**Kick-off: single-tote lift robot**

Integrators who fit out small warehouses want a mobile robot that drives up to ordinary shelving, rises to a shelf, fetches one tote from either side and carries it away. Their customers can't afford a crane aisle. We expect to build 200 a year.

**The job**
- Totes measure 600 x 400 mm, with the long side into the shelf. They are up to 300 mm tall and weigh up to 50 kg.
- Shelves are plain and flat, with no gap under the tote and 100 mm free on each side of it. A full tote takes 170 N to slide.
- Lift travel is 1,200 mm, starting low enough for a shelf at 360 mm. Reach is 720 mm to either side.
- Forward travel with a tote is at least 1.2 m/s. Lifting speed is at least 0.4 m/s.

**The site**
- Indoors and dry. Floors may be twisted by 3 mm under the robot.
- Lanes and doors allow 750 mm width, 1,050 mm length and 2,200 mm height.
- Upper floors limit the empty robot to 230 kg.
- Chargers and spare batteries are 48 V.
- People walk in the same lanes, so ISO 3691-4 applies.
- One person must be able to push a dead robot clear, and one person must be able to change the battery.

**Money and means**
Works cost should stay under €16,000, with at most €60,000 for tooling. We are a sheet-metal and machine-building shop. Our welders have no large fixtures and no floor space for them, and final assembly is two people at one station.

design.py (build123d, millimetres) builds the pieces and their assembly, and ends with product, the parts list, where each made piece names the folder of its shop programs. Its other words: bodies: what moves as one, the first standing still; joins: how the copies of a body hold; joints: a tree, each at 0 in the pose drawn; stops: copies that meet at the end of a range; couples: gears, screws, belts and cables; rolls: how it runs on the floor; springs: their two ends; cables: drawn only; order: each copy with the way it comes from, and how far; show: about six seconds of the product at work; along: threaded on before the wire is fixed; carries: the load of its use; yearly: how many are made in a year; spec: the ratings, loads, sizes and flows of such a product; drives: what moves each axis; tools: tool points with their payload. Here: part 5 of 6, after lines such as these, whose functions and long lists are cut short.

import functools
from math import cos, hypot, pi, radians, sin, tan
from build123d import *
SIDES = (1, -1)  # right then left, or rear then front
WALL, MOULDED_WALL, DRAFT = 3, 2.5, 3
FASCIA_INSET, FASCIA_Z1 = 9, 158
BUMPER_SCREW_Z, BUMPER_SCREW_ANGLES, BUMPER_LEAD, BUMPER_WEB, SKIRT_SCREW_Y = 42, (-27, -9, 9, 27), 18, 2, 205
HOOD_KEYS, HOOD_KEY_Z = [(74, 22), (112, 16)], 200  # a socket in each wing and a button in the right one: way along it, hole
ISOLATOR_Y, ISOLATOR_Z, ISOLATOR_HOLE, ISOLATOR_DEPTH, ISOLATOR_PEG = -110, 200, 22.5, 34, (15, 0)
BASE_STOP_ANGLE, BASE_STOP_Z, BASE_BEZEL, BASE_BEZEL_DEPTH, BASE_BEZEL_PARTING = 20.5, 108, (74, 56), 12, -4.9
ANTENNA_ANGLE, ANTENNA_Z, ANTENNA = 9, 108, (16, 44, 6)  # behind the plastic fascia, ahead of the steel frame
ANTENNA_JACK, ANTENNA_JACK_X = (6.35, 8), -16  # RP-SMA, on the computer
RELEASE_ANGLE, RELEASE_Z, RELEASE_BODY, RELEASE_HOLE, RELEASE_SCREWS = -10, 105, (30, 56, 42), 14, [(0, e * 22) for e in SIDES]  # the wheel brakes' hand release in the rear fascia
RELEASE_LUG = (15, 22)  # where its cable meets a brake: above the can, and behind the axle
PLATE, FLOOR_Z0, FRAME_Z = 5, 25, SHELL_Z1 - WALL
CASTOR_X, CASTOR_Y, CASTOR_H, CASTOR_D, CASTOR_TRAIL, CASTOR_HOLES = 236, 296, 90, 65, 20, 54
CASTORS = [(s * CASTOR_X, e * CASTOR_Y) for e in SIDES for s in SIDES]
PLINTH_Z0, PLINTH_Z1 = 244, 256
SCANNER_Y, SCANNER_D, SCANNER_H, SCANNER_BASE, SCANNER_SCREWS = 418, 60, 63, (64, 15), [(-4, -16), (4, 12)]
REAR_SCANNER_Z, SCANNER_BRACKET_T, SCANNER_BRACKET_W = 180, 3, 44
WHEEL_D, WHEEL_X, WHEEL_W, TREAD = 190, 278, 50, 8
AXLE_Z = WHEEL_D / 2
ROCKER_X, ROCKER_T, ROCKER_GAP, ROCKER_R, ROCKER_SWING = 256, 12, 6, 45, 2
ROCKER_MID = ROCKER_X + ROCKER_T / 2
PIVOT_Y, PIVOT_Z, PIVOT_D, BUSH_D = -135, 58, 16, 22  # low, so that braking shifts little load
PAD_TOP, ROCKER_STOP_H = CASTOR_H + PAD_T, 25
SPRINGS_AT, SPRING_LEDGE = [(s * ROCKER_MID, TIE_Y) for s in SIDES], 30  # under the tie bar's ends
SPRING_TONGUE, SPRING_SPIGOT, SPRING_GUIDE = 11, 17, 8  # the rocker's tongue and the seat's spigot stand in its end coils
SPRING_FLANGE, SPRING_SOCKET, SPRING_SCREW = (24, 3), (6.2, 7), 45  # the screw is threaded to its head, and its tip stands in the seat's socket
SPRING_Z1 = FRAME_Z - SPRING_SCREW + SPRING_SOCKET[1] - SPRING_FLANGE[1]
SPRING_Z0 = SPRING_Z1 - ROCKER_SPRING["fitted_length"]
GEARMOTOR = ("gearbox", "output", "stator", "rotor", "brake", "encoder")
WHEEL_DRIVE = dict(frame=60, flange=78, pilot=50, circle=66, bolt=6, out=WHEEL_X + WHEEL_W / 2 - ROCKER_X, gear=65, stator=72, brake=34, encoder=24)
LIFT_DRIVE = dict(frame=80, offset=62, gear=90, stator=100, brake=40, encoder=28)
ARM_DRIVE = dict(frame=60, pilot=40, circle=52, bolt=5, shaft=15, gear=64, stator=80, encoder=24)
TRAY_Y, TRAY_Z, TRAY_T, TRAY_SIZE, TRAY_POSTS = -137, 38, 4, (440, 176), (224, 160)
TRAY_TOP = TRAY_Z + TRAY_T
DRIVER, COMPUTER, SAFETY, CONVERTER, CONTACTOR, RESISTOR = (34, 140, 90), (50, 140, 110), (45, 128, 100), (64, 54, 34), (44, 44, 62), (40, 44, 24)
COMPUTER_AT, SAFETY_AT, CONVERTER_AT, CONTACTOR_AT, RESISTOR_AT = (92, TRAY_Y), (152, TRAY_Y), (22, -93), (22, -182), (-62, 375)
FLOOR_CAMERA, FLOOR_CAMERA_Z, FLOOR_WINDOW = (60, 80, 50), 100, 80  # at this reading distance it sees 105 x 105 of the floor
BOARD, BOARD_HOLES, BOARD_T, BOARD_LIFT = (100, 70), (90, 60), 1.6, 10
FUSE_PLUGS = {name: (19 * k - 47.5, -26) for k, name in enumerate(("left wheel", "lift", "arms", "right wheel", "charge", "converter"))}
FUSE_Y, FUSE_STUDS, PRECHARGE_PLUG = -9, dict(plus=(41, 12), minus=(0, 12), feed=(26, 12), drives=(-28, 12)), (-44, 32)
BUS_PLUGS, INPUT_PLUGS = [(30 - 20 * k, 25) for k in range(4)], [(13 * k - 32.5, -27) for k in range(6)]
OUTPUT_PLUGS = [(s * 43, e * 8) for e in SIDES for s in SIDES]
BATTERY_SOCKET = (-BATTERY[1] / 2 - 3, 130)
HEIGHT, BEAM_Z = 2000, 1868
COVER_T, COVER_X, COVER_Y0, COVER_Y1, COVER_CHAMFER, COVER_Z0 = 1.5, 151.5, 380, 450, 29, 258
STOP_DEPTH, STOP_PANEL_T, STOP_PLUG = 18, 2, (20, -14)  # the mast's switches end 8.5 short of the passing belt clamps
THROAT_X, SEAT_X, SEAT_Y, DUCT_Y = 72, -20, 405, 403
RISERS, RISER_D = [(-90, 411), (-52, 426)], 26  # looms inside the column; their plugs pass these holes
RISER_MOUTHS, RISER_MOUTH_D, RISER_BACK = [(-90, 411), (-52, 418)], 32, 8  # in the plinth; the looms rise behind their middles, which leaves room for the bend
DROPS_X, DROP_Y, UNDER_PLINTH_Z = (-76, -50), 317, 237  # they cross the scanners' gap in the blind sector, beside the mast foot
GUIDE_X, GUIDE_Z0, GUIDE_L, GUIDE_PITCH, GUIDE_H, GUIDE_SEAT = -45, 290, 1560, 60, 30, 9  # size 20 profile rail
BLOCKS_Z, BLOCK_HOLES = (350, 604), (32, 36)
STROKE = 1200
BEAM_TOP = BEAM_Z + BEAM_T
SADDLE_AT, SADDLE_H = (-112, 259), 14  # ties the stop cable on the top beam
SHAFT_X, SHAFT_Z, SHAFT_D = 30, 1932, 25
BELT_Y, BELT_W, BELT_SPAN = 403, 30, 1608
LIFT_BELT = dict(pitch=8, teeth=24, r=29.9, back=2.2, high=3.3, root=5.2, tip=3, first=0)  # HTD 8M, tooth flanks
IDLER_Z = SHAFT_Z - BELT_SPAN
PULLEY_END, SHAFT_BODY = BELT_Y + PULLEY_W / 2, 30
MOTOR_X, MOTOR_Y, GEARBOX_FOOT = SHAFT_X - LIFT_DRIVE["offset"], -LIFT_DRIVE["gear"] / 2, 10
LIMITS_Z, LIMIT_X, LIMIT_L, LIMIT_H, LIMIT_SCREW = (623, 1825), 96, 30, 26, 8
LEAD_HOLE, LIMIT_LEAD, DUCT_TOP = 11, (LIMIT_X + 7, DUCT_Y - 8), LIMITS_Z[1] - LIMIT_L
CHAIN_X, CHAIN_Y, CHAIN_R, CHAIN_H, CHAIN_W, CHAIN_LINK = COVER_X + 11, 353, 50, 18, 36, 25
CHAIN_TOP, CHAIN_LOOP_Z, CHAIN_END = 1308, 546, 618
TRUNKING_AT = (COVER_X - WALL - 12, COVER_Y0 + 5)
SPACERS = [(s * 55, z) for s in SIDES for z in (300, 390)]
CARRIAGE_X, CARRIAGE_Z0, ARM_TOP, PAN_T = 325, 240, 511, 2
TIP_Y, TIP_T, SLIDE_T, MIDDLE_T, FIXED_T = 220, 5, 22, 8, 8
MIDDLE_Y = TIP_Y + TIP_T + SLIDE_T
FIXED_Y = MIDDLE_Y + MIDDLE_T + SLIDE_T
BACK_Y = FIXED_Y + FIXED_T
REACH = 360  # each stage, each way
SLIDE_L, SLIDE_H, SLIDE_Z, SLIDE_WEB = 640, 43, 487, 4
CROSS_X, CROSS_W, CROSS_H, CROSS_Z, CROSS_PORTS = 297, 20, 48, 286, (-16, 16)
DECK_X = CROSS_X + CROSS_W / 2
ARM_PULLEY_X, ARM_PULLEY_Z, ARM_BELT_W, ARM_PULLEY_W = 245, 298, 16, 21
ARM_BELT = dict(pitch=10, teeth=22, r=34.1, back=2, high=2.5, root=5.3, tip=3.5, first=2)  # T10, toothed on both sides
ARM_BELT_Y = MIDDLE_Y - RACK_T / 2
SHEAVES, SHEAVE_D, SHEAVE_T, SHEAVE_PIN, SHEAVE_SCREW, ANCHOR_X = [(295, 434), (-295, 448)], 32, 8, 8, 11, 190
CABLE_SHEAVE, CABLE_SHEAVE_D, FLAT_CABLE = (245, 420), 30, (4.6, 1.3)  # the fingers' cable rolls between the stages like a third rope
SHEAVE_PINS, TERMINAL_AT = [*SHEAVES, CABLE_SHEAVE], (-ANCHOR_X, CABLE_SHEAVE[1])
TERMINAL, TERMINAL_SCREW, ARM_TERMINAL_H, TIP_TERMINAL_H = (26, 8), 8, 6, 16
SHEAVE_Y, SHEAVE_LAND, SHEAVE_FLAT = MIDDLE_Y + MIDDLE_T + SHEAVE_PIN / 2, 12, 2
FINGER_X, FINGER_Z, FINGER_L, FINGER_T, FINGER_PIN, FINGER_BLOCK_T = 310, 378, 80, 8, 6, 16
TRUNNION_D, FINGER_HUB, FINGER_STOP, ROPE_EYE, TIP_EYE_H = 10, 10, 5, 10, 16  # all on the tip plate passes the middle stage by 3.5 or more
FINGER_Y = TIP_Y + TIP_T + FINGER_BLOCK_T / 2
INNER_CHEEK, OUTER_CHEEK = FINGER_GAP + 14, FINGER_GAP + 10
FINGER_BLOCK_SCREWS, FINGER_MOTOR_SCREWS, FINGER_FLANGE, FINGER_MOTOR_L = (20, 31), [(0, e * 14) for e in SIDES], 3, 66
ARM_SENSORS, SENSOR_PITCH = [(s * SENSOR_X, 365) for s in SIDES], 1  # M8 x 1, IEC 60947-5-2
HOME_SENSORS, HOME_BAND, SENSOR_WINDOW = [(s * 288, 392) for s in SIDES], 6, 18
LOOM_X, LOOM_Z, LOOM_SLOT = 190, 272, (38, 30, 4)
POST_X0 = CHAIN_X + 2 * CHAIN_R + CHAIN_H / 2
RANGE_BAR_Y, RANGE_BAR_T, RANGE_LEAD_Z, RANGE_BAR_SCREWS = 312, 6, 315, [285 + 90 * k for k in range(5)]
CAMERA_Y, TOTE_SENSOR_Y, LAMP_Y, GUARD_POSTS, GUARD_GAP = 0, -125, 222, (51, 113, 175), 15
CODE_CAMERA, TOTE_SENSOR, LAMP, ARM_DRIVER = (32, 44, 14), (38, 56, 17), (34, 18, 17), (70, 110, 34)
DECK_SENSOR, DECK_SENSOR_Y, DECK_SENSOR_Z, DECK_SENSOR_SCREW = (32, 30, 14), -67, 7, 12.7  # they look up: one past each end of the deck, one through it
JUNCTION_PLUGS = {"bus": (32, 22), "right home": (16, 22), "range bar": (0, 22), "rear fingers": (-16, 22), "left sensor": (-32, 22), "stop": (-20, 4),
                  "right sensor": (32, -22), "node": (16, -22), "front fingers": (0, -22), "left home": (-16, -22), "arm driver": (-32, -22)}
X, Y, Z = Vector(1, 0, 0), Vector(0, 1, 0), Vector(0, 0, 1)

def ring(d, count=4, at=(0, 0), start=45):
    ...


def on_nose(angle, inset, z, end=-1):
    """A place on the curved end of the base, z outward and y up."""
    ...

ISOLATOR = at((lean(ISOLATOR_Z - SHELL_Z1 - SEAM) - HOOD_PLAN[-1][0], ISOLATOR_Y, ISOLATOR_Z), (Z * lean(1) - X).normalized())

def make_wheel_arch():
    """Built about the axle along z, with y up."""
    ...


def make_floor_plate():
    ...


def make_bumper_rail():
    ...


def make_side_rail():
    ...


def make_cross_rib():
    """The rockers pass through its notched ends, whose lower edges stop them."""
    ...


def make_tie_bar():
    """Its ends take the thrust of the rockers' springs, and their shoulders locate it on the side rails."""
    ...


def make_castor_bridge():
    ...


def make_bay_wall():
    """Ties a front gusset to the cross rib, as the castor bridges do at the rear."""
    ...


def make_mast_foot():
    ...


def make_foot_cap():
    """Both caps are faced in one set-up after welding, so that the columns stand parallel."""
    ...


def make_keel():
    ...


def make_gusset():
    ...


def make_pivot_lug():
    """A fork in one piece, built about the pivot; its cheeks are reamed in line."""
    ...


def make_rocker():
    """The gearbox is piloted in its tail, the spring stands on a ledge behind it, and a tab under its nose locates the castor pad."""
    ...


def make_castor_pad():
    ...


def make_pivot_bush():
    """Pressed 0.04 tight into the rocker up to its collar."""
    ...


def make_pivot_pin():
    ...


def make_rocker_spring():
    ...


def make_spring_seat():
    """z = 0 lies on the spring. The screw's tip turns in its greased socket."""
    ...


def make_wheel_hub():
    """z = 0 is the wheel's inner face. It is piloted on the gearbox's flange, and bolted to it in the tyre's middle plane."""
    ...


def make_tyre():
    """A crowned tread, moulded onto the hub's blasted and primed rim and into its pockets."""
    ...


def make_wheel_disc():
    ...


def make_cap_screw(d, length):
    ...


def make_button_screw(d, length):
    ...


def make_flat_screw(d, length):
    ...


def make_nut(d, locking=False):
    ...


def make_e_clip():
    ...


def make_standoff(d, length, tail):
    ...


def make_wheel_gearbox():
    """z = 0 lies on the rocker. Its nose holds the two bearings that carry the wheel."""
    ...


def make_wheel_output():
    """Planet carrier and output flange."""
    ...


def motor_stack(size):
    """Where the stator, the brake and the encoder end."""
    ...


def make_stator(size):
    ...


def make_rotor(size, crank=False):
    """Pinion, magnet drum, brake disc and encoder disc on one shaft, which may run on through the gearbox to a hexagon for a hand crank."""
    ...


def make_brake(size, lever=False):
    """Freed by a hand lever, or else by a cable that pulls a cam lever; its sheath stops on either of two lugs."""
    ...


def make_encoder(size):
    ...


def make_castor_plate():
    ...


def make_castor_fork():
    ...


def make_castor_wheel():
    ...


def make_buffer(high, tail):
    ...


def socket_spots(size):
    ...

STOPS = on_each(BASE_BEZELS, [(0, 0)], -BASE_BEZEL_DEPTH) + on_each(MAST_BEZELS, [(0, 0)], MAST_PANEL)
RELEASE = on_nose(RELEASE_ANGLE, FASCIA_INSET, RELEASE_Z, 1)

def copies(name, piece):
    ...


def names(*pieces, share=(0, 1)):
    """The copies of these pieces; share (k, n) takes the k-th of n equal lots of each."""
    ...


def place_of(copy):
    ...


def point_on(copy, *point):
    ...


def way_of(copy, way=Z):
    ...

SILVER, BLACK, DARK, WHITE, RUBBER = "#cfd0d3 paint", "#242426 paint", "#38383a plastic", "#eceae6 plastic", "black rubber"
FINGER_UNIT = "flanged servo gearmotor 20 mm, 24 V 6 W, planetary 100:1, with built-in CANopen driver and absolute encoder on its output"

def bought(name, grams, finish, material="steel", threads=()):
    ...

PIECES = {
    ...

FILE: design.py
    "Finger shaft": bought(FINGER_UNIT, 10, "steel"),
    "Finger motor screw": {"bought": "ISO4762 M3x10"},
    "Finger set screw": {"bought": "ISO4026 M4x8"},
    "Finger stop": {"bought": "ISO4026 M3x8"},
}

# ---------------------------------------------------------------- bodies, joints and drives
BODIES, JOINTS, COUPLES, DRIVES, SPRINGS = {"base": names("Floor plate")}, [], [], [], []


def link(name, kind, on, point, axis, members, **more):
    """A body and the joint that carries it."""
    BODIES[name] = members
    JOINTS.append({"name": name, "type": kind, "on": on, "moves": name, "at": list(point), "axis": list(axis), **more})


LIFT_FEED = LIFT_BELT["pitch"] * LIFT_BELT["teeth"] / 360  # mm a degree
ARM_FEED = ARM_BELT["pitch"] * ARM_BELT["teeth"] / 360

for k, (side, s) in enumerate(zip(("right", "left"), SIDES)):
    lot, n, hub = (k, 2), k + 1, (s * (WHEEL_X + WHEEL_W / 2), 0, AXLE_Z)
    link(f"{side} rocker", "hinge", "base", (s * ROCKER_MID, PIVOT_Y, PIVOT_Z), X,
         names("Rocker", "Castor pad", "Pivot bush", "Wheel gearbox", "Wheel stator", "Wheel brake", "Wheel encoder", "Gearbox screw", share=lot)
         + names("Castor plate", "Castor screw", share=(k + 2, 4)), range=[-ROCKER_SWING, ROCKER_SWING])
    SPRINGS.append({"copy": f"Rocker spring-{n}", "from": [f"{side} rocker", [*SPRINGS_AT[k], SPRING_Z0]], "to": ["base", [*SPRINGS_AT[k], SPRING_Z1]]})
    link(f"{side} wheel", "hinge", f"{side} rocker", hub, X, names("Wheel hub", "Tyre", "Wheel output", "Hub screw", "Wheel disc", "Disc screw", share=lot))
    link(f"{side} rotor", "hinge", f"{side} rocker", point_on(f"Wheel rotor-{n}", 0, 0, -WHEEL_DRIVE["gear"]), X, names("Wheel rotor", share=lot))
    COUPLES.append({"follows": f"{side} rotor", "drive": f"{side} wheel", "ratio": 20, "between": [f"Wheel rotor-{n}", f"Wheel output-{n}"], "unit": True})
    # 1.27 N m x 20 x 0.92; 3020 rpm give 1.5 m/s. Every stop is a ramp of 1.5 m/s2, within the tyres' grip, and the brakes then hold.
    # The safety controller reads both wheel encoders itself. Backward, or once the flag has left the lower limit sensor (lift 90), it allows 0.3 m/s and the ramp
    # is 0.5 m/s2, under half of what lifts the rear castors with a tote at the top. It allows no travel unless both home sensors see the arms centred.
    DRIVES.append({"joint": f"{side} wheel", "by": [f"Wheel stator-{n}", f"Wheel rotor-{n}"], "rated": 23, "peak": 40, "speed": 905, "brake": True})

# A quarter turn frees both wheel brakes without power and stays there, so that one person pushes the robot away; its contact bars the drives meanwhile.
link("brake release", "hinge", "base", point_on("Release handle-1", 0, 0, -16), way_of("Release handle-1"), names("Release spindle", "Release handle", "Handle screw"),
     range=[0, 90], holds_by=names("Release housing", "Release spindle"))

for k, (x, y) in enumerate(CASTORS):
    link(f"castor swivel {k + 1}", "hinge", ("base", "base", "right rocker", "left rocker")[k], (x, y, CASTOR_H - 14), Z, names("Castor fork", share=(k, 4)))
    link(f"castor wheel {k + 1}", "hinge", f"castor swivel {k + 1}", (x, y + CASTOR_TRAIL, CASTOR_D / 2), X, names("Castor wheel", share=(k, 4)))

link("lift", "slide", "base", (GUIDE_X, SEAT_Y - GUIDE_SEAT, BLOCKS_Z[0]), Z, names(
    "Rear fixed plate", "Front fixed plate", "Rear lift plate", "Front lift plate", "Guide block", "Block screw", "Belt anchor", "Anchor bolt", "Belt clamp", "Clamp screw",
    "Limit flag", "Flag screw", "Carriage spacer", "Spacer bolt", "Cross beam", "Cross screw", "Deck", "Deck screw", "Wear strip", "Strip screw", "Floor pan", "Pan screw",
    "Code camera", "Tote sensor", "Camera light", "Sensor screw", "Guard standoff", "Camera guard", "Guard screw", "Bearing cartridge", "Arm bearing outer", "Gearmotor screw",
    "Cartridge screw", "Arm gearmotor", "Arm idler bearing inner", "Arm axle", "Arm axle washer", "Arm axle screw", "Arm axle nut", "Arm belt", "Arm sensor", "Arm driver",
    "Driver screw", "Fixed anchor", "Fixed anchor screw", "Anchor nut", "Housing bracket", "Bracket screw", "Housing", "Mirrored housing", "Screw cap", "Housing screw",
    "Post", "Post screw", "Range bar", "Range bar screw", "Outer slider", "Slider screw", "Chain moving run", "Bracket nut", "Post nut", "Post grommet",
    "Chain screw", "Bed standoff", "Belt bed", "Belt guard", "Bed screw", "Float spacer", "Float bush", "Float sleeve", "Float bolt", "Junction standoff", "Junction board",
    "Deck sensor", "Deck sensor screw", "Arm slot washer", "Anchor washer", "Arm terminal", "Arm terminal screw", "Level washer", "Level screw", "Level nut", "Lock block",
    "Lock bolt", "Home sensor", "Slot grommet")
    + names("Node board", "Board screw", share=(1, 2)) + names("Board standoff", share=(2, 3)), range=[0, STROKE])
link("lift shaft", "hinge", "base", (SHAFT_X, 0, SHAFT_Z), Y, names("Cross shaft", "Lift key", "Shaft bearing inner", "Lift pulley", "End washer", "End screw", "Lift output", "Lift set screw"))
link("lift rotor", "hinge", "base", (MOTOR_X, MOTOR_Y + LIFT_DRIVE["gear"], SHAFT_Z), Y, names("Lift rotor"))
link("arm shaft", "hinge", "lift", (-ARM_PULLEY_X, 0, ARM_PULLEY_Z), Y,
     names("Rear arm shaft", "Front arm shaft", "Coupling", "Arm key", "Arm pulley", "Arm set screw", "Arm bearing inner", "Arm quill"))
COUPLES += [
    *[{"follows": "lift shaft", "drive": "lift", "ratio": 1 / LIFT_FEED, "between": [f"Lift pulley-{n}", f"Belt clamp-{n}"], "belt": f"Lift belt-{n}"} for n in (1, 2)],
    {"follows": "lift rotor", "drive": "lift shaft", "ratio": 20, "between": ["Lift rotor-1", "Lift output-1"], "unit": True},
    {"follows": "arm shaft", "drive": "reach", "ratio": 1 / ARM_FEED, "between": ["Arm pulley-1", "Rack-1"], "belt": "Arm belt-1"},
    {"follows": "front reach", "drive": "arm shaft", "ratio": ARM_FEED, "between": ["Rack-2", "Arm pulley-2"], "belt": "Arm belt-2"},
]
DRIVES += [
    # 2.39 N m x 20 x 0.9 on a pitch radius of 30.6; carriage and tote weigh 960 N, and the brake holds 3270
    {"joint": "lift", "by": ["Lift stator-1", "Lift rotor-1"], "rated": 1400, "peak": 3000, "speed": 480, "brake": True},
    # 0.64 N m x 30 x 0.88 on a pitch radius of 35 give 480, but the torque limiter slips at 435, give or take 25; the tips have half this force at twice this speed.
    # A full tote asks 400, or 406 while it gathers speed at 0.05 m/s2.
    {"joint": "reach", "by": ["Arm gearmotor-1", "Arm quill-1"], "rated": 410, "peak": 435, "speed": 250},
]

for k, (end, e, middle) in enumerate(zip(("rear", "front"), SIDES, ("reach", "front reach"))):
    lot, n = (k, 2), k + 1
    link(f"{end} lift idler", "hinge", "base", (SHAFT_X, e * BELT_Y, IDLER_Z), Y, names("Lift idler", "Idler bearing outer", share=lot))
    link(f"{end} arm idler", "hinge", "lift", (ARM_PULLEY_X, e * ARM_BELT_Y, ARM_PULLEY_Z), Y, names("Arm idler", "Arm idler bearing outer", share=lot))
    link(middle, "slide", "lift", (0, e * (FIXED_Y - SLIDE_T / 2), SLIDE_Z), X,
         names("Middle plate", "Rack", "Rack screw", "Outer slide channel", "Inner slide channel", "Channel screw", "Sheave", "Sheave bearing inner", "Sheave bearing outer",
               "Cable sheave", "Sheave pin", "Sheave screw", share=lot), range=[-REACH, REACH])
    link(f"{end} tip", "slide", middle, (0, e * (MIDDLE_Y - SLIDE_T / 2), SLIDE_Z), X,
         names("Tip plate", "Inner slider", "Tip screw", "Tip anchor", "Tip anchor screw", "Finger block", "Finger block screw", "Cheek screw", "Finger motor", "Finger motor screw",
               "Finger stop", "Tip terminal", "Tip terminal screw", share=lot), range=[-REACH, REACH])
    COUPLES += [
        {"follows": f"{end} lift idler", "drive": "lift shaft", "between": [f"Lift idler-{n}", f"Lift pulley-{n}"], "belt": f"Lift belt-{n}"},
        {"follows": f"{end} arm idler", "drive": "arm shaft", "between": [f"Arm idler-{n}", f"Arm pulley-{n}"], "belt": f"Arm belt-{n}"},
        {"follows": f"{end} tip", "drive": middle, "ratio": 1, "cable": True},
    ]
    for i in (2 * k + 1, 2 * k + 2):
        link(f"finger {i}", "hinge", f"{end} tip", point_on(f"Finger-{i}", 0, 0, 0), X * e, names("Finger", "Trunnion", "Finger shaft", "Finger set screw", share=(i - 1, 4)), range=[0, 90])
        DRIVES.append({"joint": f"finger {i}", "by": [f"Finger motor-{i}", f"Finger shaft-{i}"], "rated": 0.8, "peak": 1.1, "speed": 180})


def joined(piece, to, how):
    """Joins each copy of a piece to its copy of another."""
    these, those = names(piece), names(*to.split(", "))
    return [[copy, those[k * len(those) // len(these)], how] for k, copy in enumerate(these)]


HOOD_FITTINGS = ("Service socket", "Power button", "Charge socket")
# Threads in metal go in with medium thread locker, but for those in lock nuts and those that carry current.
JOINS = [pair for piece, to, how in [
    *[(piece, "Floor plate", "weld") for piece in ("Side rail", "Cross rib", "Castor bridge", "Bay wall", "Mast foot", "Keel", "Gusset", "Bumper rail")],  # MAG fillets
    ("Foot cap", "Mast foot", "weld"), ("Keel", "Mast foot", "weld"), ("Keel", "Cross rib", "weld"), ("Gusset", "Mast foot", "weld"), ("Gusset", "Castor bridge, Bay wall", "weld"),
    ("Side rail", "Tie bar", "weld"), ("Castor pad", "Rocker", "weld"),
    ("Pivot bush", "Rocker", "press"), ("Foot dowel", "Foot cap", "press"), ("Float bush", "Front fixed plate", "press"), ("Sheave bearing outer", "Sheave", "press"),
    ("Shaft bearing outer", "Bearing block", "press"), ("Shaft bearing inner", "Cross shaft", "press"), ("Idler bearing outer", "Lift idler", "press"),
    ("Arm bearing outer", "Bearing cartridge", "press"), ("Arm bearing inner", "Rear arm shaft, Front arm shaft", "glue"),
    ("Coupling", "Rear arm shaft", "clamp"), ("Coupling", "Front arm shaft", "clamp"), ("Rail strip", "Guide rail", "glue"),
    ("Arm idler bearing outer", "Arm idler", "press"), *[(piece, "Hood", "snap") for piece in HOOD_FITTINGS],
    ("Tension nut", "Rear column, Front column", "press"), ("Bracket nut", "Housing bracket", "press"), ("Post nut", "Post", "press"),
    ("Junction standoff", "Floor pan", "press"), ("Lead grommet", "Top beam", "press"), ("Post grommet", "Post", "press"), ("Sensor duct", "Rear column", "glue"),
    ("Tyre", "Wheel hub", "overmould"), ("Window", "Front shell", "glue"), ("Base bezel", "Rear fascia, Front fascia", "glue"), ("Mast bezel", "Column cover", "glue"),
    ("Sounder", "Front fascia", "glue"), ("Antenna", "Front fascia", "glue"),
    ("Cap post", "Top cap", "glue"), ("Trunking", "Chain bracket", "glue"), ("Bumper", "Bumper carrier", "snap"),
    ("Loom grommet", "Top beam", "press"), ("Slot grommet", "Rear fixed plate, Front fixed plate", "press"),
] for pair in joined(piece, to, how)]
JOINS += [[rail, rib, "weld"] for rail in names("Side rail") for rib in names("Cross rib")]
JOINS += [[copy, rib, "weld"] for piece, rib in zip(("Castor bridge", "Bay wall"), names("Cross rib")) for copy in names(piece)]
JOINS += [[grommet, "Plinth-1", "press"] for grommet in names("Plinth grommet")]


# ---------------------------------------------------------------- order of assembly
def put(*pieces, way=None, travel=70, share=(0, 1)):
    """Steps that bring in each piece's copies, from a way in the robot's frame or else along their own z."""
    steps = []
    for piece in pieces:
        lots = {}
        for copy in names(piece, share=share):
            lots.setdefault(tuple(way_of(copy) if way is None else way), []).append(copy)
        steps += [{"put": lot, "from": list(source), "travel": travel} for source, lot in lots.items()]
    return steps


def put_unit(*pieces, way=None, travel=70, share=(0, 1)):
    """One step for the parts of a bought unit."""
    lot = names(*pieces, share=share)
    return [{"put": lot, "from": way_of(lot[0]) if way is None else list(way), "travel": travel}]


def put_bearing(name, **how):
    return put_unit(f"{name} bearing inner", f"{name} bearing outer", **how)


def group(name, steps, *path):
    return [{"group": name, "steps": steps}, {"put": [f"@{name}"], "path": [list(move) for move in path]}]


def wheel_steps(k):
    lot, out = (k, 2), X * SIDES[k]
    bogie = [*put("Rocker", share=lot), *put("Castor pad", way=-Z, share=lot), *put("Pivot bush", way=-out, share=lot),
             *put_unit(*[f"Wheel {part}" for part in GEARMOTOR], way=-out, travel=100, share=lot), *put("Gearbox screw", share=lot),
             *put("Pivot lug", way=-Z, share=lot), *put("Pivot pin", share=lot), *put("Pivot clip", way=Z, travel=100, share=lot)]
    # The spring goes in at its free length. Its screw is run down through the held nut until the head seats, which sets the preload.
    spring = [*[{"put": [copy], "path": [list(Z * (SPRING_GUIDE + 1)), list(out * 80)]} for copy in names("Rocker spring", "Spring seat", share=lot)],
              *put("Spring nut", way=out, share=lot), *put("Spring screw", share=lot)]
    return [*group(f"bogie {k + 1}", bogie, out * 320), *put("Lug screw", share=lot), *spring, *put("Arch standoff", "Wheel arch", "Arch screw", travel=100, share=lot),
            *group(f"wheel {k + 1}", put("Wheel hub", "Tyre", share=lot), out * 80), *put("Hub screw", "Wheel disc", "Disc screw", share=lot)]


def stop_steps(n):
    return [{"put": [f"Stop contacts-{n}"], "from": way_of(f"Stop contacts-{n}", -Z), "travel": 40}, *put("Stop button", share=(n - 1, 4))]


def fascia_steps(k):
    piece = ("Rear fascia", "Front fascia")[k]
    fitted = [{"put": [copy], "from": way_of(copy, -Z), "travel": 40} for copy in [f"Base bezel-{k + 1}", *names("Sounder", "Antenna") * k]]
    release = [] if k else [*put_unit("Release housing", "Release spindle", way=way_of("Release housing-1", -Z), travel=40), *put("Release screw", "Release handle", "Handle screw")]
    return group(piece.lower(), [*put(piece), *fitted, *release, *stop_steps(k + 1)], Y * SIDES[k] * 420)


def column_steps(k):
    lot, inward = (k, 2), Y * -SIDES[k]
    idler = [*put("Lift idler", share=lot), *put_bearing("Idler", way=-inward, share=(2 * k, 4)), *put("Idler spacer", share=lot),
             *put_bearing("Idler", share=(2 * k + 1, 4)), *put("Lift axle", way=-inward, share=lot)]
    scanner = [*put("Scanner", way=-Z, share=lot), *put("Scanner screw")] if k else []
    return group(f"column {k + 1}", [
        *put(("Rear column", "Front column")[k]), *put("Tension nut", "Guide rail", "Rail screw", "Rail strip", share=lot), *put("Guide block", way=-Z, travel=420, share=lot),
        *put("Tension block", "Tension washer", "Tension screw", way=inward, share=lot), *group(f"lift idler {k + 1}", idler, inward * 70), *put("Lift axle washer", "Lift axle screw", "Cover standoff", share=lot),
        *group(f"plinth {k + 1}", [*put("Plinth", share=lot), *scanner, *put("Plinth screw", share=lot), *put("Buffer", share=(k, 4))], Z * -70),
        *put("Column bolt", "Jack screw", share=lot)], Z * -70)


def lift_drive_steps():
    """Each bearing is pressed into its block by the outer ring, and then onto its shaft by the inner one, through the lip."""
    steps = put_unit(*[f"Lift {part}" for part in GEARMOTOR], way=Z)
    for k, e in enumerate(SIDES):
        lot, out = (k, 2), Y * e
        pillow = group(f"bearing block {k + 1}", [*put("Bearing block", share=lot), *put_bearing("Shaft", way=-out, share=lot)], out * 90)
        steps += group(f"lift shaft {k + 1}", [*put("Cross shaft", share=lot), *pillow, *put("Lift key", share=lot), *put("Lift pulley", way=out, share=lot),
                                               *put("End washer", "End screw", share=lot)], out * 70)
    return [*group("lift drive", steps + put("Lift set screw"), Z * 130), *put("Motor foot screw", "Block bolt", travel=130)]


def lift_plate_steps(k):
    lot, out = (k, 2), Y * SIDES[k]
    anchor = group(f"belt anchor {k + 1}", put("Belt anchor", "Level nut", "Level screw", share=lot), out * 60)
    steps = [*put(("Rear lift plate", "Front lift plate")[k]), *anchor, *put("Level washer", "Anchor bolt", share=lot), *put("Lock block", "Lock bolt", way=out, share=lot),
             *put("Belt clamp", "Clamp screw", way=X, share=lot)]
    flag = [] if k else [*put("Limit flag", way=out), *put("Flag screw")]
    return group(f"lift plate {k + 1}", steps + flag, out * -120)


def side_steps(k):
    """A fixed plate with all that is screwed to it. The endless belt is laid round its idler, and the two slide over the shaft's free end onto the pulley."""
    lot, inward = (k, 2), Y * -SIDES[k]
    pulley = [*put("Arm key", share=(k, 3)), *put("Arm pulley", way=inward, travel=280, share=lot), *put("Arm set screw", share=lot)]
    belt = [*put("Arm idler", share=lot), *put_bearing("Arm idler", share=(2 * k, 4)), *put_bearing("Arm idler", share=(2 * k + 1, 4)), *put("Arm axle", way=-inward, share=lot),
            {"put": names("Arm belt", share=lot), "in_place": "wound"}]
    own = ([*put("Rear arm shaft", way=-Y, travel=100), *put("Arm key", share=(2, 3)), *put_unit("Arm gearmotor", "Arm quill"), *put("Gearmotor screw", "Arm sensor"), *pulley],
           [*put("Float bush", "Cartridge screw", "Arm driver", "Driver screw"), *put("Board standoff", share=(2, 3)), *put("Node board", share=(1, 2)), *put("Board screw", share=(2, 4)),
            *group("front shaft", [*put("Front arm shaft"), *pulley], inward * 60)])[k]
    return [*put(("Rear fixed plate", "Front fixed plate")[k]), *([] if k else put("Home sensor")), *put("Slot grommet", "Bearing cartridge", share=lot), *put_bearing("Arm", share=lot),
            *own, *group(f"arm belt {k + 1}", belt, inward * 290),
            *put("Arm axle washer", "Arm axle screw", "Arm slot washer", "Arm axle nut", "Fixed anchor", "Fixed anchor screw", "Anchor washer", "Anchor nut",
                 "Arm terminal", "Arm terminal screw", "Bed standoff", share=lot)]


def carriage_steps():
    """Both belts are on before the frame closes. In service one comes off with its idler, and leaves by the gap between the shafts with the coupling slid aside."""
    pan = [*put("Floor pan"), *put("Junction standoff", way=-Z), *put("Junction board"), *put("Board screw", share=(3, 4))]
    return [*side_steps(0), *put("Coupling", "Cross beam", way=-Y), *group("front side", side_steps(1), Y * -300), *put("Cross screw"),
            *put("Deck sensor", "Deck sensor screw", travel=22), *group("pan", pan, Z * -70), *put("Pan screw"),
            *put("Code camera", "Tote sensor", "Camera light", "Sensor screw", "Guard standoff", "Camera guard", "Guard screw")]


def arm_steps(k):
    lot, out = (k, 2), Y * SIDES[k]
    fingers, sheaves = [], []
    for i in (2 * k, 2 * k + 1):
        one = (i, 4)
        motor = put("Trunnion", share=one) + put_unit("Finger motor", "Finger shaft", way=way_of(f"Finger motor-{i + 1}", -Z), share=one)
        fingers += group(f"finger {i + 1}", [*put("Finger block", "Finger", share=one), *motor, *put("Finger motor screw", "Finger set screw", "Finger stop", share=one)], out * 40)
        sheaves += group(f"sheave {i + 1}", [*put("Sheave", share=one), *put_bearing("Sheave", share=one), *put("Sheave pin", share=(i + k, 6))], out * 40)
    sheaves += group(f"cable sheave {k + 1}", [*put("Cable sheave", share=lot), *put("Sheave pin", share=(3 * k + 2, 6))], out * 40)
    tip = [*put("Tip plate", share=lot), *fingers, *put("Tip anchor", "Tip terminal", "Tip terminal screw", "Finger block screw", "Cheek screw", "Tip anchor screw", share=lot)]
    return group(f"arm {k + 1}", [
        *put("Middle plate", share=lot), *put("Rack", "Rack screw", way=-out, share=lot), *sheaves, *put("Sheave screw", share=lot),
        *put_unit("Outer slide channel", "Outer slider", share=lot), *put_unit("Inner slide channel", "Inner slider", share=lot), *put("Channel screw", share=lot),
        *group(f"tip {k + 1}", tip, out * -50), *put("Tip screw", share=lot)], Z * 330)


def cover_steps(k):
    steps = [*put("Column cover", share=(k, 2)), *put("Mast bezel", way=Y * -SIDES[k], share=(k, 2)), *stop_steps(k + 3)]
    return group(f"column cover {k + 1}", steps, Y * SIDES[k] * 100)


ORDER = [
    *put("Floor plate", "Keel", "Gusset", "Mast foot", "Foot cap", "Castor bridge", "Bay wall", "Cross rib", "Side rail", "Tie bar", "Bumper rail", travel=240),
    *put("Rocker stop", travel=30), *wheel_steps(0), *wheel_steps(1),
    *[step for k in range(4) for step in put_unit("Castor plate", "Castor fork", "Castor wheel", way=-Z, travel=100, share=(k, 4))], *put("Castor screw", travel=100),
    *put("Plate standoff", "Electronics plate", "Plate screw", "Servo driver", "Computer", "Safety controller", "Converter", "Contactor", "Braking resistor",
         "Floor camera standoff", "Floor camera", "Unit screw", travel=220),
    *[step for k, board in enumerate(("Fuse board-1", "Node board-1")) for step in (
        *put("Board standoff", travel=220, share=(k, 3)), {"put": [board], "from": list(Z), "travel": 220}, *put("Board screw", travel=220, share=(k, 4)))],
    *put("Camera standoff", "Depth camera", "Camera screw"),
    *group("rear scanner", [*put("Scanner bracket"), *put("Scanner", way=Z, share=(0, 2)), *put("Scanner foot screw")], Y * 90), *put("Scanner bracket screw"),
    *fascia_steps(0), *fascia_steps(1), *put("Skirt screw"),
    *[step for k, e in enumerate(SIDES) for step in (
        *put("Bumper carrier", way=Y * e, travel=200, share=(k, 2)), *put("Bumper screw", share=(k, 2)), *put("Bumper", way=Y * e, travel=200, share=(k, 2)))],
    *group("charging block", [*put("Charging block", "Charging pin"), *put("Bus bar", way=way_of("Bus bar-1", -Z)), *put("Pin screw")], Vector(way_of("Charging block-1")) * -10, Z * 200),
    *put("Charging block screw", "Foot dowel"),
    *group("portal", [*put("Top beam"), *put("Buffer", share=(1, 2)), *column_steps(0), *column_steps(1), *put("Beam bolt", "Loom grommet", "Limit sensor", "Limit screw"),
                      *put("Plinth grommet", "Lead grommet", "Cable saddle", "Saddle screw"), *put("Sensor duct", way=-Y), *lift_drive_steps()], Z * 100),
    *put("Foot bolt"), *put("Service screw", travel=100),
    # With the carriage raised and locked by both service screws, the base's covers and the battery come out again the way they go in.
    # Without power it is raised under the cap, by the brake's lever and a crank on the motor's hexagon: 9.6 a turn, at 0.8 N m.
    *group("front shell", put("Front shell", "Window"), Y * -480),
    *[{"put": [copy], "path": [list(Z * 42), list(X * 340 * s)]} for copy, s in zip(names("Right rear shell", "Left rear shell"), SIDES)],
    *put("Shell screw", "Hood standoff", "Lid standoff", "Clamp standoff"), *put("Battery", "Battery clamp", "Hold-down screw", travel=220),
    *group("hood", [*put("Hood", *HOOD_FITTINGS), *put("Isolator", way=way_of("Isolator-1", -Z), travel=20), *put("Isolator washer", "Isolator nut", "Isolator knob")], Z * 55, Y * 10, Z * 60),
    *put("Battery lid", "Hood screw"),
    # Each clamp is closed on its belt's ends above the lift plate, and then bolted to it; here the belt comes last
    *lift_plate_steps(0), *lift_plate_steps(1), *put("Block screw"), {"put": names("Lift belt"), "in_place": "threaded"},
    *group("carriage", carriage_steps(), X * -700), *put("Float spacer", way=Z, travel=400),
    *[{"put": [copy], "path": [list(X * x), list(Z * 400)]} for copy, (x, _) in zip(names("Carriage spacer"), SPACERS)],
    *[{"put": names(piece), "path": [list(Y * way), list(Z * 150)]} for piece, way in (("Spacer bolt", -110), ("Float sleeve", 20), ("Float bolt", 120))],
    *[{"put": [copy], "path": [list(Y * -30 * e), list(Z * 400)]} for copy, e in zip(names("Belt bed", "Belt guard"), 2 * SIDES)], *put("Bed screw"),
    *put("Deck", "Deck screw", "Wear strip", "Strip screw", travel=400), *arm_steps(0), *arm_steps(1), *put("Slider screw", travel=220),
    *put("Chain bracket", "Chain bracket screw", "Trunking", way=X), *cover_steps(0), *cover_steps(1), *put("Chain trough", way=X, travel=200), *put("Trough screw"),
    *group("post", put("Post", "Post nut", "Post grommet", travel=20), Y * 180), *put("Post screw"),
    *put("Range bar", way=X), *put("Range bar screw"), *put_unit("Chain fixed run", "Chain moving run", way=Y, travel=130), *put("Chain top screw", "Chain screw", "Cover screw"),
    *[step for k, e in enumerate((1, -1, -1)) for step in group(f"bracket {k + 1}", put("Housing bracket", "Bracket nut", travel=12, share=(k, 3)), Y * e * 90)], *put("Bracket screw"),
    *put("Housing", way=Y, travel=180, share=(0, 2)), *put("Housing", way=-Y, travel=180, share=(1, 2)), *put("Mirrored housing", way=-Y, travel=180), *put("Screw cap", "Housing screw"),
    *group("cap", [*put("Top cap"), *put("Cap post", way=-Z, travel=140)], Z * 140), *put("Cap screw"),
]


# ---------------------------------------------------------------- cables
def cable(d, *runs, finish=RUBBER, radius=0):
    """A cable through runs (body, corner, corner, ...), with every corner rounded."""
    corners = [(run[0], Vector(q)) for run in runs for q in run[1:]]
    legs = [b - a for (_, a), (_, b) in zip(corners, corners[1:])]
    wants = [0, *[(radius or 4 * d) * tan(radians(a.get_angle(b)) / 2) + 1e-6 for a, b in zip(legs, legs[1:])], 0]
    through = [[*corners[0], legs[0].normalized()]]
    for k, ((body, q), a, b) in enumerate(zip(corners[1:], legs, legs[1:]), 1):
        back = wants[k] * min(1, a.length / (wants[k - 1] + wants[k]), b.length / (wants[k] + wants[k + 1]))
        through += [[body, q - a.normalized() * back, a.normalized()], [body, q + b.normalized() * back, b.normalized()]]
    through.append([*corners[-1], legs[-1].normalized()])
    through = [p for p, before in zip(through, [None, *through]) if not before or (p[1] - before[1]).length > 0.5]
    return {"d": d, "finish": finish, "through": [[body, [round(v, 2) for v in q], [round(v, 4) for v in way]] for body, q, way in through]}


def socket(copy, size, k=0):
    return point_on(copy, *socket_spots(size)[k], size[2])


def plug(board, spot):
    return point_on(board, *spot, BOARD_T + 6)


def driver(n, port):
    return socket(f"Servo driver-{n}", DRIVER, ("supply", "service", "control", "resistor", "encoder", "motor").index(port))


def safety(port):
    ports = ("front scanner", "contactor", "precharge", "left wheel", "lift", "bus", "carriage",
             "spare", "spare", "spare", "left encoder", "right encoder", "upper limit", "lower limit",
             "front stop", "front bumper", "right wheel", "brake release", "rear scanner", "rear bumper", "rear stop")
    return socket("Safety controller-1", SAFETY, ports.index(port))


def fuse_board(name):
    return plug("Fuse board-1", {**FUSE_PLUGS, **FUSE_STUDS, "precharge": PRECHARGE_PLUG}[name])

def junction(name):
    return plug("Junction board-1", JUNCTION_PLUGS[name])


def battery(x, y):
    """From its socket forward, under the tie bar."""
    start = point_on("Battery-1", x, *BATTERY_SOCKET)
    return [start, (x, y, start[2])]


computer, converter, contactor, arm_driver = (functools.partial(socket, f"{piece}-1", size) for piece, size in (
    ("Computer", COMPUTER), ("Converter", CONVERTER), ("Contactor", CONTACTOR), ("Arm driver", ARM_DRIVER)))
base_board, carriage_board = (functools.partial(plug, copy) for copy in names("Node board"))


def rise(start, z, *spots):
    """Up from a socket to a level, and along it."""
    return [start, *[(*q[:2], z) for q in (start, *spots)]]


def into(place, z, straight=30):
    """Toward the back of a panel part, along its axis."""
    return [(place * Pos(0, 0, z - back)).position for back in (straight, 0)]


def loom(d, *corners, **how):
    return cable(d, ("base", *corners), **how)


def hop(d, start, end, z, *spots, **how):
    return loom(d, *rise(start, z, *spots, end), end, **how)


LANE_X, LANE_Z, LANE_PITCH, LANE_Y, LANE_FALL = 216, 152, (9, 10), (40, 280), 30  # between battery and side rail
FRONT_DROP_Y, FRONT_LANE_Z, LEAD_Z = -216, 125, 163
BEAM_LANE_X, PAN_LANE_Z, DECK_LANE_Z = -124, 248, 274
GATE_Z, GATE_ROW, GATE_KNEE, GATE_END = 245, 5.5, 258, 212  # under a belt guard: the lower row, the rows' pitch, and where the level run begins and ends
POWER = "orange rubber"


def lane(side, column, row, y, end=LANE_Y[1]):
    """Joins a side loom at y and follows it back through the rear rib."""
    x, z = side * (LANE_X + column * LANE_PITCH[0]), LANE_Z + row * LANE_PITCH[1]
    return [(x, y, z), (x, LANE_Y[0], z), (x, end, z - LANE_FALL * (end - LANE_Y[0]) / (LANE_Y[1] - LANE_Y[0]))]


def riser(k, across, start, top, along=0):
    """Up beside the mast foot, back close under the plinth above the scanner's beam, and up a hollow of the rear column."""
    (x, y), drop, foot = RISERS[k], (DROPS_X[k] + across, start[1]), RISER_MOUTHS[k][1] + RISER_BACK
    return [(*drop, start[2]), (*drop, UNDER_PLINTH_Z), (x + across, foot + along, UNDER_PLINTH_Z), (x + across, y + along, top)]


def up_mast(column, row, y, behind, k, across, top, along=0):
    """Along the left loom and up a riser."""
    way = lane(-1, column, row, y, DROP_Y + behind)
    return way + riser(k, across, way[-1], top, along)


def forward(start, x):
    """From the safety controller through the front rib."""
    return [*rise(start, 160, (x, FRONT_DROP_Y)), (x, FRONT_DROP_Y, FRONT_LANE_Z), (x, -CASTOR_Y, FRONT_LANE_Z)]


def to_scanner(e):
    return [(45, e * (SCANNER_Y - 18), LEAD_Z), (0, e * SCANNER_Y, LEAD_Z), (0, e * SCANNER_Y, REAR_SCANNER_Z if e > 0 else PLINTH_Z0 - SCANNER_H)]


STOP_LEAD = 9.5  # its place across the middle riser


def to_mast_stop(n, way, z):
    """Along the column's middle hollow from a height, and into the switch's plug from above (1) or below (-1)."""
    x, y, level = point_on(f"Stop contacts-{n}", STOP_PLUG[0], 0, STOP_PLUG[1])
    u, v = RISERS[1][0] + STOP_LEAD, RISERS[1][1] * SIDES[n - 3]
    return [(u, v, z), (u, v, level + 120 * way), (u, y, level + 40 * way), (u, y, level + 2.5 * way), (x, y, level + 2.5 * way)]


def stop_cables():
    """The rear button, then those of the mast, in series."""
    start, z, x = into(STOPS[0] * Pos(0, -3, 0), -STOP_DEPTH, 52)[::-1], BEAM_TOP + SADDLE_H + 2, RISERS[1][0] + STOP_LEAD
    over = [(x, 350, z), (SADDLE_AT[0], 290, z)]
    return [loom(4, *start, *riser(1, STOP_LEAD, (0, DROP_Y + 18, BASE_STOP_Z), 0)[:-1], *to_mast_stop(3, -1, 0)[1:]),
            loom(4, *to_mast_stop(3, 1, z)[::-1], *over, *[(u, -v, w) for u, v, w in over[::-1]], *to_mast_stop(4, 1, z))]


def motor_plug(copy, size, encoder):
    return point_on(copy, size["frame"] / 2 + 12, 0, motor_stack(size)[1] - 11 if encoder else motor_stack(size)[0] + 14)


def wheel_cable(n, encoder):
    end, z = motor_plug(f"Wheel stator-{n}", WHEEL_DRIVE, encoder), 166
    return cable(6 if encoder else 7, ("base", *rise(driver(n, "encoder" if encoder else "motor"), z)), (("right rocker", "left rocker")[n - 1], *rise(end, z)[::-1]),
                 finish=RUBBER if encoder else POWER)


def speed_cable(n):
    """From a wheel encoder's second output straight to the safety controller."""
    (x, y, z), side, level = motor_plug(f"Wheel stator-{n}", WHEEL_DRIVE, True), ("right", "left")[n - 1], (176, 203)[n - 1]
    return cable(4, ("base", *rise(safety(f"{side} encoder"), level)), (f"{side} rocker", *rise((x, y - 7, z), level)[::-1]))


def release_cable(n):
    """A Bowden cable from the hand release, past the battery, to a wheel brake."""
    e, (up, back), across = SIDES[n - 1], RELEASE_LUG, 60 + 6 * n
    x, z = point_on(f"Wheel brake-{n}", 0, 0, sum(motor_stack(WHEEL_DRIVE)[:2]) / 2)[0], AXLE_Z + WHEEL_DRIVE["frame"] / 2 + up
    turn, _, behind = lane(1, -1, e, across, 325)
    return cable(5, ("base", *into(RELEASE * Pos(0, 16 * e, 0), -RELEASE_BODY[2], 45)[::-1], behind, turn),
                 (("right rocker", "left rocker")[n - 1], (x, across, z), (x, back, z)), radius=40)


def to_lift_motor(encoder):
    end, x = motor_plug("Lift stator-1", LIFT_DRIVE, encoder), BEAM_LANE_X + 12 * encoder
    return [(x, 330, SHAFT_Z), (x, end[1], SHAFT_Z), end]


def gate(end, x, row, out):
    """From that far outside a fixed plate, down through its loom slot at 45 degrees, and under the belt guard."""
    z, knee = GATE_Z + GATE_ROW * row, GATE_KNEE - GATE_ROW * row * tan(pi / 8)
    slope = [BACK_Y + out] if out < 36 else [BACK_Y + out, BACK_Y + 14]
    return [*[(x, end * y, z + slope[-1] - knee) for y in slope], (x, end * knee, z), (x, end * GATE_END, z)]


def lifted(way, z):
    """A way that ends under a belt guard, carried on up to a level below the deck."""
    x, y, low = way[-1]
    return [*way, (x, y - (z - low) * (1 if y > 0 else -1), z)]


def front_gate(start, x, row, out):
    """From a plug under a front housing through the slot below it."""
    return [start, (start[0], -BACK_Y - out, start[2]), *gate(-1, x, row, out)]


def to_junction(way, name, up=0):
    """On from a gate to a plug of the junction board."""
    return [*lifted(way, DECK_LANE_Z + up), *rise(junction(name), DECK_LANE_Z + up)[::-1]]


def chain_cable(k, start, place, end):
    """Up the rear column, behind the pulley, down the trunking, through the cable chain and into the carriage."""
    x, y, across = TRUNKING_AT[0] + (-6.3, 0.4, 6.6)[k], CHAIN_Y + 8 - 8 * k, CHAIN_X + 2 * CHAIN_R
    top, over, down_y, back = BEAM_TOP + 42 - 8 * k, CHAIN_END + 39 - 8 * k, BACK_Y + 8 + 8 * k, PULLEY_END + 15
    bow = [(u, y, z) for u, z in ring(2 * CHAIN_R / cos(pi / 8), 8, (CHAIN_X + CHAIN_R, CHAIN_LOOP_Z), 202.5)[:4]]
    fixed = [*start, *up_mast(*place, 1, (-8, -1, 4.5)[k], top, (0, 0, -3)[k]), (0, back, top), (x - 45, back, top), (x, TRUNKING_AT[1], top),
             (x, TRUNKING_AT[1], CHAIN_TOP + 74), (x, COVER_Y0 - 14 - 4 * k, CHAIN_TOP + 48), (CHAIN_X, y, CHAIN_TOP + 8)]
    return cable((7, 6, 6)[k], ("base", *fixed), ("lift", *bow, (across, y, over), (across, down_y, over), (across, down_y, 400 - 12 * k), *end))


def to_beam_unit(x, y, z):
    """Over the floor pan, and up into a camera, sensor or light on a cross beam."""
    return [(x, y, PAN_LANE_Z), (x, y, z)]


def beam_cables():
    """Cameras, lights and deck sensors from the carriage board, and the tote sensors from the junction board."""
    def unit(side, y, size):
        return to_beam_unit(side * (DECK_X + 7), side * y, CROSS_Z - size[0] / 2)

    def lead(d, spot, column, row, out, way):
        *start, (x, _, z) = front_gate(carriage_board(spot), LOOM_X + GATE_ROW * column, row, out)
        return cable(d, ("lift", *start, (x, way[0][1], z), *way))

    sensors = [to_beam_unit(*point_on(copy, 0, DECK_SENSOR_Z - DECK_SENSOR[1] / 2, DECK_SENSOR[2] / 2)) for copy in names("Deck sensor")]
    leads = [lead(3, OUTPUT_PLUGS[1], -2.5, 0, 36, [(-260, -100, PAN_LANE_Z), (-260, -LAMP_Y, PAN_LANE_Z), *unit(-1, LAMP_Y, LAMP)]),
             lead(4, BUS_PLUGS[2], -1.5, 0, 40, unit(-1, CAMERA_Y, CODE_CAMERA)), lead(3, INPUT_PLUGS[3], -0.5, 0, 44, sensors[1]),
             lead(3, OUTPUT_PLUGS[3], 0.5, 0, 48, [(260, 100, PAN_LANE_Z), (260, LAMP_Y, PAN_LANE_Z), *unit(1, LAMP_Y, LAMP)]),
             lead(4, BUS_PLUGS[3], 1.5, 0, 52, unit(1, CAMERA_Y, CODE_CAMERA)), lead(3, INPUT_PLUGS[4], 2.5, 0, 56, sensors[0]), lead(3, INPUT_PLUGS[5], 2.5, 1, 60, sensors[2])]
    return leads + [cable(4, ("lift", *rise(junction(name), DECK_LANE_Z - 2, (s * 110, s * TOTE_SENSOR_Y), (s * 220, s * TOTE_SENSOR_Y)),
                              (s * 260, s * TOTE_SENSOR_Y, PAN_LANE_Z), *unit(s, TOTE_SENSOR_Y, TOTE_SENSOR))) for s, name in zip(SIDES, ("right sensor", "left sensor"))]


def arm_sensor_cable(k):
    """Both end in one plug of the carriage board."""
    (x, z), out = ARM_SENSORS[k], 30 + 4 * k
    across = [*front_gate(carriage_board(INPUT_PLUGS[0]), LOOM_X + GATE_ROW * (k - 0.5), 1, 64 + 4 * k), *gate(1, LOOM_X - 15.5, 1 - 0.7 * k, out)[::-1]]
    return cable(3, ("lift", *across, (100, BACK_Y + out, z), (x, BACK_Y + out, z), point_on(f"Arm sensor-{k + 1}", 0, 0, 14)))


def home_cables():
    """The right one through the post, the left one over the arm motor."""
    (right, z), (left, _), low, over, out = *HOME_SENSORS, RANGE_LEAD_Z + 2, 480, 50
    ways = ([(right, RANGE_BAR_Y, z), (right, RANGE_BAR_Y, low), (POST_X0 - 15, RANGE_BAR_Y, low), *to_junction(gate(1, LOOM_X + 13, 1, 27), "right home", -2)],
            [(left, BACK_Y + out, z), (left, BACK_Y + out, over), (-LOOM_X - 8, BACK_Y + out, over), *to_junction(gate(1, -LOOM_X - 8, 0, out), "left home", 16)])
    return [cable(3, ("lift", point_on(copy, 0, 0, 14), *way)) for copy, way in zip(names("Home sensor"), ways)]


def round_sheave(k, d, sheave, pitch, start, tip_y, **how):
    """From an arm's fixed plate, round a sheave of its middle plate, to its tip plate."""
    e, (x, z), out = SIDES[k], sheave, SHEAVE_Y + pitch / 2
    turn = x + pitch / 2 * (1 if x > 0 else -1)
    return cable(d, ("lift", (e * start, e * out, z)), (("reach", "front reach")[k], (e * turn, e * out, z), (e * turn, e * (out - pitch), z)),
                 (("rear tip", "front tip")[k], (e * start, e * (TIP_Y + TIP_T + tip_y), z)), radius=pitch / 2, **how)


def arm_cables(k):
    """The two doubling ropes; and the fingers' feed, flat cable and two leads, each of four cores: 24 V, return and CAN."""
    e, (x, z), (w, h), tail = SIDES[k], TERMINAL_AT, TERMINAL, FINGER_X - INNER_CHEEK - FINGER_MOTOR_L

    def placed(*corners):
        return [(e * u, e * v, level) for u, v, level in corners]

    y = FIXED_Y - ARM_TERMINAL_H / 2
    feed = placed((x, y, z - h / 2), (x, y, z - 35), (x + 40, y, z - 80), (x + 40, y, GATE_Z), (x + 40, GATE_END, GATE_Z))
    leads = [placed((x + 3 * s, FINGER_Y, z - h / 2), (x + 3 * s, FINGER_Y, 395), *[(s * 195, FINGER_Y, 395)] * (s > 0), (s * 212, FINGER_Y, FINGER_Z), (s * tail, FINGER_Y, FINGER_Z))
             for s in SIDES]
    return [*[round_sheave(k, 1.5, sheave, SHEAVE_D, (ROPE_EYE / 2 - ANCHOR_X) * s, TIP_EYE_H, finish="steel") for sheave, s in zip(SHEAVES, SIDES)],
            cable(4, ("lift", *to_junction(feed, ("rear fingers", "front fingers")[k], 12))),
            round_sheave(k, FLAT_CABLE[1], CABLE_SHEAVE, CABLE_SHEAVE_D, x + w / 2, TIP_TERMINAL_H - 1),
            *[cable(3, (("rear tip", "front tip")[k], *lead)) for lead in leads]]


def charge_cables():
    """Return, plus on both sides of the charge contactor, and its coil."""
    (x, y, z), switch = fuse_board("charge"), functools.partial(socket, "Contactor-2", CONTACTOR)
    return [loom(6, *rise((x - 3.6, y, z), 108, (-98, -335)), *into(place_of("Bus bar-1"), 0)), hop(6, (x + 3.6, y, z), switch(1), 122, finish=POWER),
            loom(6, *rise(switch(0), 122), *into(place_of("Bus bar-2"), 0), finish=POWER), hop(3, base_board(OUTPUT_PLUGS[3]), switch(3), 131, (-72, -215))]


def limit_cables():
    """Each has its own two-channel input of the safety controller. They cross the top beam; the lower one's passes the upper sensor and goes down the duct."""
    (low, high), (x, y) = LIMITS_Z, LIMIT_LEAD
    tails = ([(x + 2.5, y, BEAM_Z - 6), (x + 3.5, y, high + LIMIT_L / 2), (x + 3.5, y, high - LIMIT_L / 2), (x + 1, y + 3, DUCT_TOP), (LIMIT_X, y + 3, low + LIMIT_L / 2)],
             [(x - 2, y, high + LIMIT_L / 2)])
    leads = []
    for k, (port, tail) in enumerate(zip(("lower limit", "upper limit"), tails)):
        u, v, z = tail[0][0], -56 - 5 * k, BEAM_TOP + 29 - 5 * k
        leads.append(loom(4, *rise(safety(port), 160, (SAFETY_AT[0] - 14 * k, v)), (90, v, 134), (-122, v, 134), *up_mast(k, -1, v, 10 - 16 * k, 0, 8.5 - k, z, -5 * k),
                          (-70, 335, z), (u, 335, z), (u, y, z), *tail))
    return leads


def to_isolator(across, straight):
    return into(ISOLATOR * Pos(across, 0, 0), -ISOLATOR_DEPTH, straight)


CABLES = [
    # 48 V
    loom(8, *battery(-21, 0), (-50, -60, 196), *to_isolator(8, 110), finish=POWER),
    loom(8, *rise(fuse_board("plus"), 196), *to_isolator(-8, 80), finish=POWER),
    loom(8, *battery(-11, -125), *rise(fuse_board("minus"), 160)[::-1]),
    loom(7, *battery(9, 10), (9, -50, 218), (-10, -190, 218), *into(place_of("Charge socket-1"), -20, 40), finish=POWER),
    *charge_cables(),
    hop(6, fuse_board("converter"), converter(0), 118, (-18, -150), finish=POWER),
    hop(8, fuse_board("feed"), contactor(3), 136, finish=POWER),
    hop(8, contactor(0), fuse_board("drives"), 140, (-60, -186), finish=POWER),
    hop(6, fuse_board("right wheel"), driver(1, "supply"), 168, (0, -224), (170, -224), finish=POWER),
    hop(6, fuse_board("left wheel"), driver(2, "supply"), 156, finish=POWER),
    hop(8, fuse_board("lift"), driver(3, "supply"), 166, finish=POWER),
    chain_cable(0, rise(fuse_board("arms"), 152, (-90, -150), (-134, -115), (-134, -54)), (0, 0, -54, -6),
                [*lifted(gate(1, LOOM_X - 9, 0.5, 53), DECK_LANE_Z + 22), *lifted(front_gate(arm_driver(1), 2 - LOOM_X, 0.5, 62), DECK_LANE_Z + 22)[::-1]]),
    # motors with their brakes, and encoders
    *[wheel_cable(n, encoder) for n in (1, 2) for encoder in (False, True)],
    loom(9, *rise(driver(3, "motor"), 162), *up_mast(-1, 1, -30, -15, 0, -5.5, SHAFT_Z), *to_lift_motor(False), finish=POWER, radius=28),
    loom(6, *rise(driver(3, "encoder"), 162), *up_mast(1, 1, -75, 2, 0, 3, SHAFT_Z), *to_lift_motor(True)),
    loom(5, *rise(driver(3, "resistor"), 152), *lane(-1, 1, 0, -100, 345), *rise(socket("Braking resistor-1", RESISTOR), 114)[::-1], finish=POWER),
    cable(7, ("lift", *lifted(front_gate(arm_driver(0), -8 - LOOM_X, 0.5, 62), DECK_LANE_Z - 10), *lifted(gate(1, 12 - LOOM_X, 0.5, ARM_DRIVE["gear"] / 2), DECK_LANE_Z - 10)[::-1],
              *[point_on("Arm gearmotor-1", -ARM_DRIVE["frame"] / 2 - out, ARM_DRIVE["frame"] + 66, ARM_DRIVE["gear"] / 2) for out in (38, 10)]), finish=POWER),
    # 24 V with the bus
    hop(6, converter(1), base_board(BUS_PLUGS[0]), 102),
    hop(5, base_board(BUS_PLUGS[1]), computer(4), 184),
    hop(5, base_board(BUS_PLUGS[2]), safety("bus"), 177, (-30, -100)),
    chain_cable(1, rise(base_board(BUS_PLUGS[3]), 152, (-112, -40)), (-1, 0, -40, -22), to_junction(gate(1, LOOM_X - 2, 0.5, 52), "bus", 6)),
    cable(5, ("lift", *to_junction(front_gate(carriage_board(BUS_PLUGS[0]), LOOM_X - 2.5 * GATE_ROW, 1, 74), "node", 6))),
    cable(4, ("lift", *lifted(front_gate(carriage_board(BUS_PLUGS[1]), LOOM_X - 1.5 * GATE_ROW, 1, 60), DECK_LANE_Z + 28),
              *lifted(front_gate(arm_driver(2), 9 - LOOM_X, 1, 70), DECK_LANE_Z + 28)[::-1])),
    loom(4, *battery(23, -60), *rise(computer(2), 184, (50, -120))[::-1]),
    # stop circuit
    hop(4, safety("contactor"), contactor(2), 177, (COMPUTER_AT[0], -179)),
    hop(4, safety("precharge"), fuse_board("precharge"), 184, (COMPUTER_AT[0], -151)),
    hop(5, safety("right wheel"), driver(1, "control"), 162),
    hop(5, safety("left wheel"), driver(2, "control"), 208),
    hop(5, safety("lift"), driver(3, "control"), 168, (COMPUTER_AT[0], -123), (-30, TRAY_Y), (-165, TRAY_Y)),
    chain_cable(2, [*rise(safety("carriage"), 162, (120, -52)), (60, -50, 142), (-90, -46, 142)], (-1, -1, -40, 2),
                to_junction(gate(1, LOOM_X + 5, 0.5, 58), "stop", 14)),
    cable(4, ("lift", *to_junction(front_gate(arm_driver(3), 14 - LOOM_X, 0, 75), "arm driver"))),
    loom(4, *forward(safety("front scanner"), 141), *to_scanner(-1)),
    loom(4, *forward(safety("front stop"), 163), *into(STOPS[1], -STOP_DEPTH)),
    loom(4, *forward(safety("front bumper"), 152), (130, -350, 110), *into(on_nose(BUMPER_LEAD, FASCIA_INSET, BUMPER_SCREW_Z), 0)),
    loom(4, *rise(safety("rear scanner"), 162), *lane(1, 1, 1, -112), *to_scanner(1)),
    loom(4, *rise(safety("rear bumper"), 158, (LANE_X, -90)), *lane(1, 0, -1, -30), (200, 350, 110), *into(on_nose(-BUMPER_LEAD, FASCIA_INSET, BUMPER_SCREW_Z, 1), 0)),
    loom(4, *rise(safety("rear stop"), 158, (180, -60)), *lane(1, -1, 0, -10), (30, 283, LEAD_Z), (-110, 283, LEAD_Z), (-150, 335, LEAD_Z - 10),
         *into(STOPS[0] * Pos(0, 3, 0), -STOP_DEPTH, 30)),
    *stop_cables(), *limit_cables(), *home_cables(), speed_cable(1), speed_cable(2),
    # hand release of the wheel brakes, and its contact
    release_cable(1), release_cable(2),
    loom(3, *rise(safety("brake release"), 166, (LANE_X + LANE_PITCH[0], -95)), *lane(1, 1, 0, -60, 335), *into(RELEASE, -RELEASE_BODY[2])),
    # sensors, signals and service
    hop(4, socket("Floor camera-1", FLOOR_CAMERA), computer(3), 191),
    loom(4, *rise(computer(0), 170, (61, -193)), (61, -193, 118), (61, -360, 118), *into(place_of("Depth camera-1") * Pos(36, 0, 0), 0, 20)),
    loom(3, point_on("Computer-1", ANTENNA_JACK_X, -COMPUTER[1] / 2 - ANTENNA_JACK[1], ANTENNA_Z - TRAY_TOP), (COMPUTER_AT[0] + ANTENNA_JACK_X, -CASTOR_Y, ANTENNA_Z),
         *into(place_of("Antenna-1"), -WALL - ANTENNA[2])),
    loom(5, *rise(computer(1), HOOD_KEY_Z - 2), *into(place_of("Service socket-1"), -20, 20)),
    loom(3, *battery(17, 28), (17, 28, HOOD_KEY_Z + 16), (60, -150, HOOD_KEY_Z + 16), *into(place_of("Power button-1"), -20, 20)),
    loom(3, *rise(base_board(OUTPUT_PLUGS[2]), 130, (54, -135), (54, -270)), *into(place_of("Sounder-1"), -18)),
    *map(arm_sensor_cable, range(2)), *beam_cables(),
    cable(4, ("lift", *[(x, RANGE_BAR_Y, RANGE_LEAD_Z - 2) for x in (CARRIAGE_X, POST_X0 - 15)], *to_junction(gate(1, LOOM_X + 13, 0, 32), "range bar", 28))),
    *arm_cables(0), *arm_cables(1),
]

if __name__ == "__main__":
    assembly = Compound(children=[
        *copies("Floor plate", make_floor_plate()),  # Floor plate
        *copies("Side rail", make_side_rail()),  # Side rail
        *copies("Cross rib", make_cross_rib()),  # Cross rib
        *copies("Tie bar", make_tie_bar()),  # Tie bar
        *copies("Castor bridge", make_castor_bridge()),  # Castor bridge
        *copies("Bay wall", make_bay_wall()),  # Bay wall
        *copies("Mast foot", make_mast_foot()),  # Mast foot
        *copies("Foot cap", make_foot_cap()),  # Foot cap
        *copies("Keel", make_keel()),  # Keel
        *copies("Gusset", make_gusset()),  # Gusset
        *copies("Bumper rail", make_bumper_rail()),  # Bumper rail
        *copies("Castor plate", make_castor_plate()),  # Castor plate
        *copies("Castor fork", make_castor_fork()),  # Castor fork
        *copies("Castor wheel", make_castor_wheel()),  # Castor wheel
        *copies("Castor screw", make_cap_screw(6, 10)),  # Castor screw
        *copies("Rocker", make_rocker()),  # Rocker
        *copies("Castor pad", make_castor_pad()),  # Castor pad
        *copies("Pivot bush", make_pivot_bush()),  # Pivot bush
        *copies("Pivot lug", make_pivot_lug()),  # Pivot lug
        *copies("Lug screw", make_flat_screw(6, 16)),  # Lug screw
        *copies("Pivot pin", make_pivot_pin()),  # Pivot pin
        *copies("Pivot clip", make_e_clip()),  # Pivot clip
        *copies("Rocker stop", make_buffer(ROCKER_STOP_H, PLATE)),  # Rocker stop
        *copies("Rocker spring", make_rocker_spring()),  # Rocker spring
        *copies("Spring seat", make_spring_seat()),  # Spring seat
        *copies("Spring screw", make_flat_screw(6, SPRING_SCREW)),  # Spring screw
        *copies("Spring nut", make_nut(6)),  # Spring nut
        *copies("Wheel gearbox", make_wheel_gearbox()),  # Wheel gearbox
        *copies("Wheel output", make_wheel_output()),  # Wheel output
        *copies("Wheel stator", make_stator(WHEEL_DRIVE)),  # Wheel stator
        *copies("Wheel rotor", make_rotor(WHEEL_DRIVE)),  # Wheel rotor
        *copies("Wheel brake", make_brake(WHEEL_DRIVE)),  # Wheel brake
        *copies("Wheel encoder", make_encoder(WHEEL_DRIVE)),  # Wheel encoder
        *copies("Gearbox screw", make_cap_screw(6, 20)),  # Gearbox screw
        *copies("Wheel hub", make_wheel_hub()),  # Wheel hub
        *copies("Tyre", make_tyre()),  # Tyre
        *copies("Hub screw", make_cap_screw(5, 16)),  # Hub screw
        *copies("Wheel disc", make_wheel_disc()),  # Wheel disc
        *copies("Disc screw", make_flat_screw(4, 10)),  # Disc screw
        *copies("Arch standoff", make_standoff(5, 35, 5)),  # Arch standoff
        *copies("Wheel arch", make_wheel_arch()),  # Wheel arch
        *copies("Arch screw", make_button_screw(5, 10)),  # Arch screw
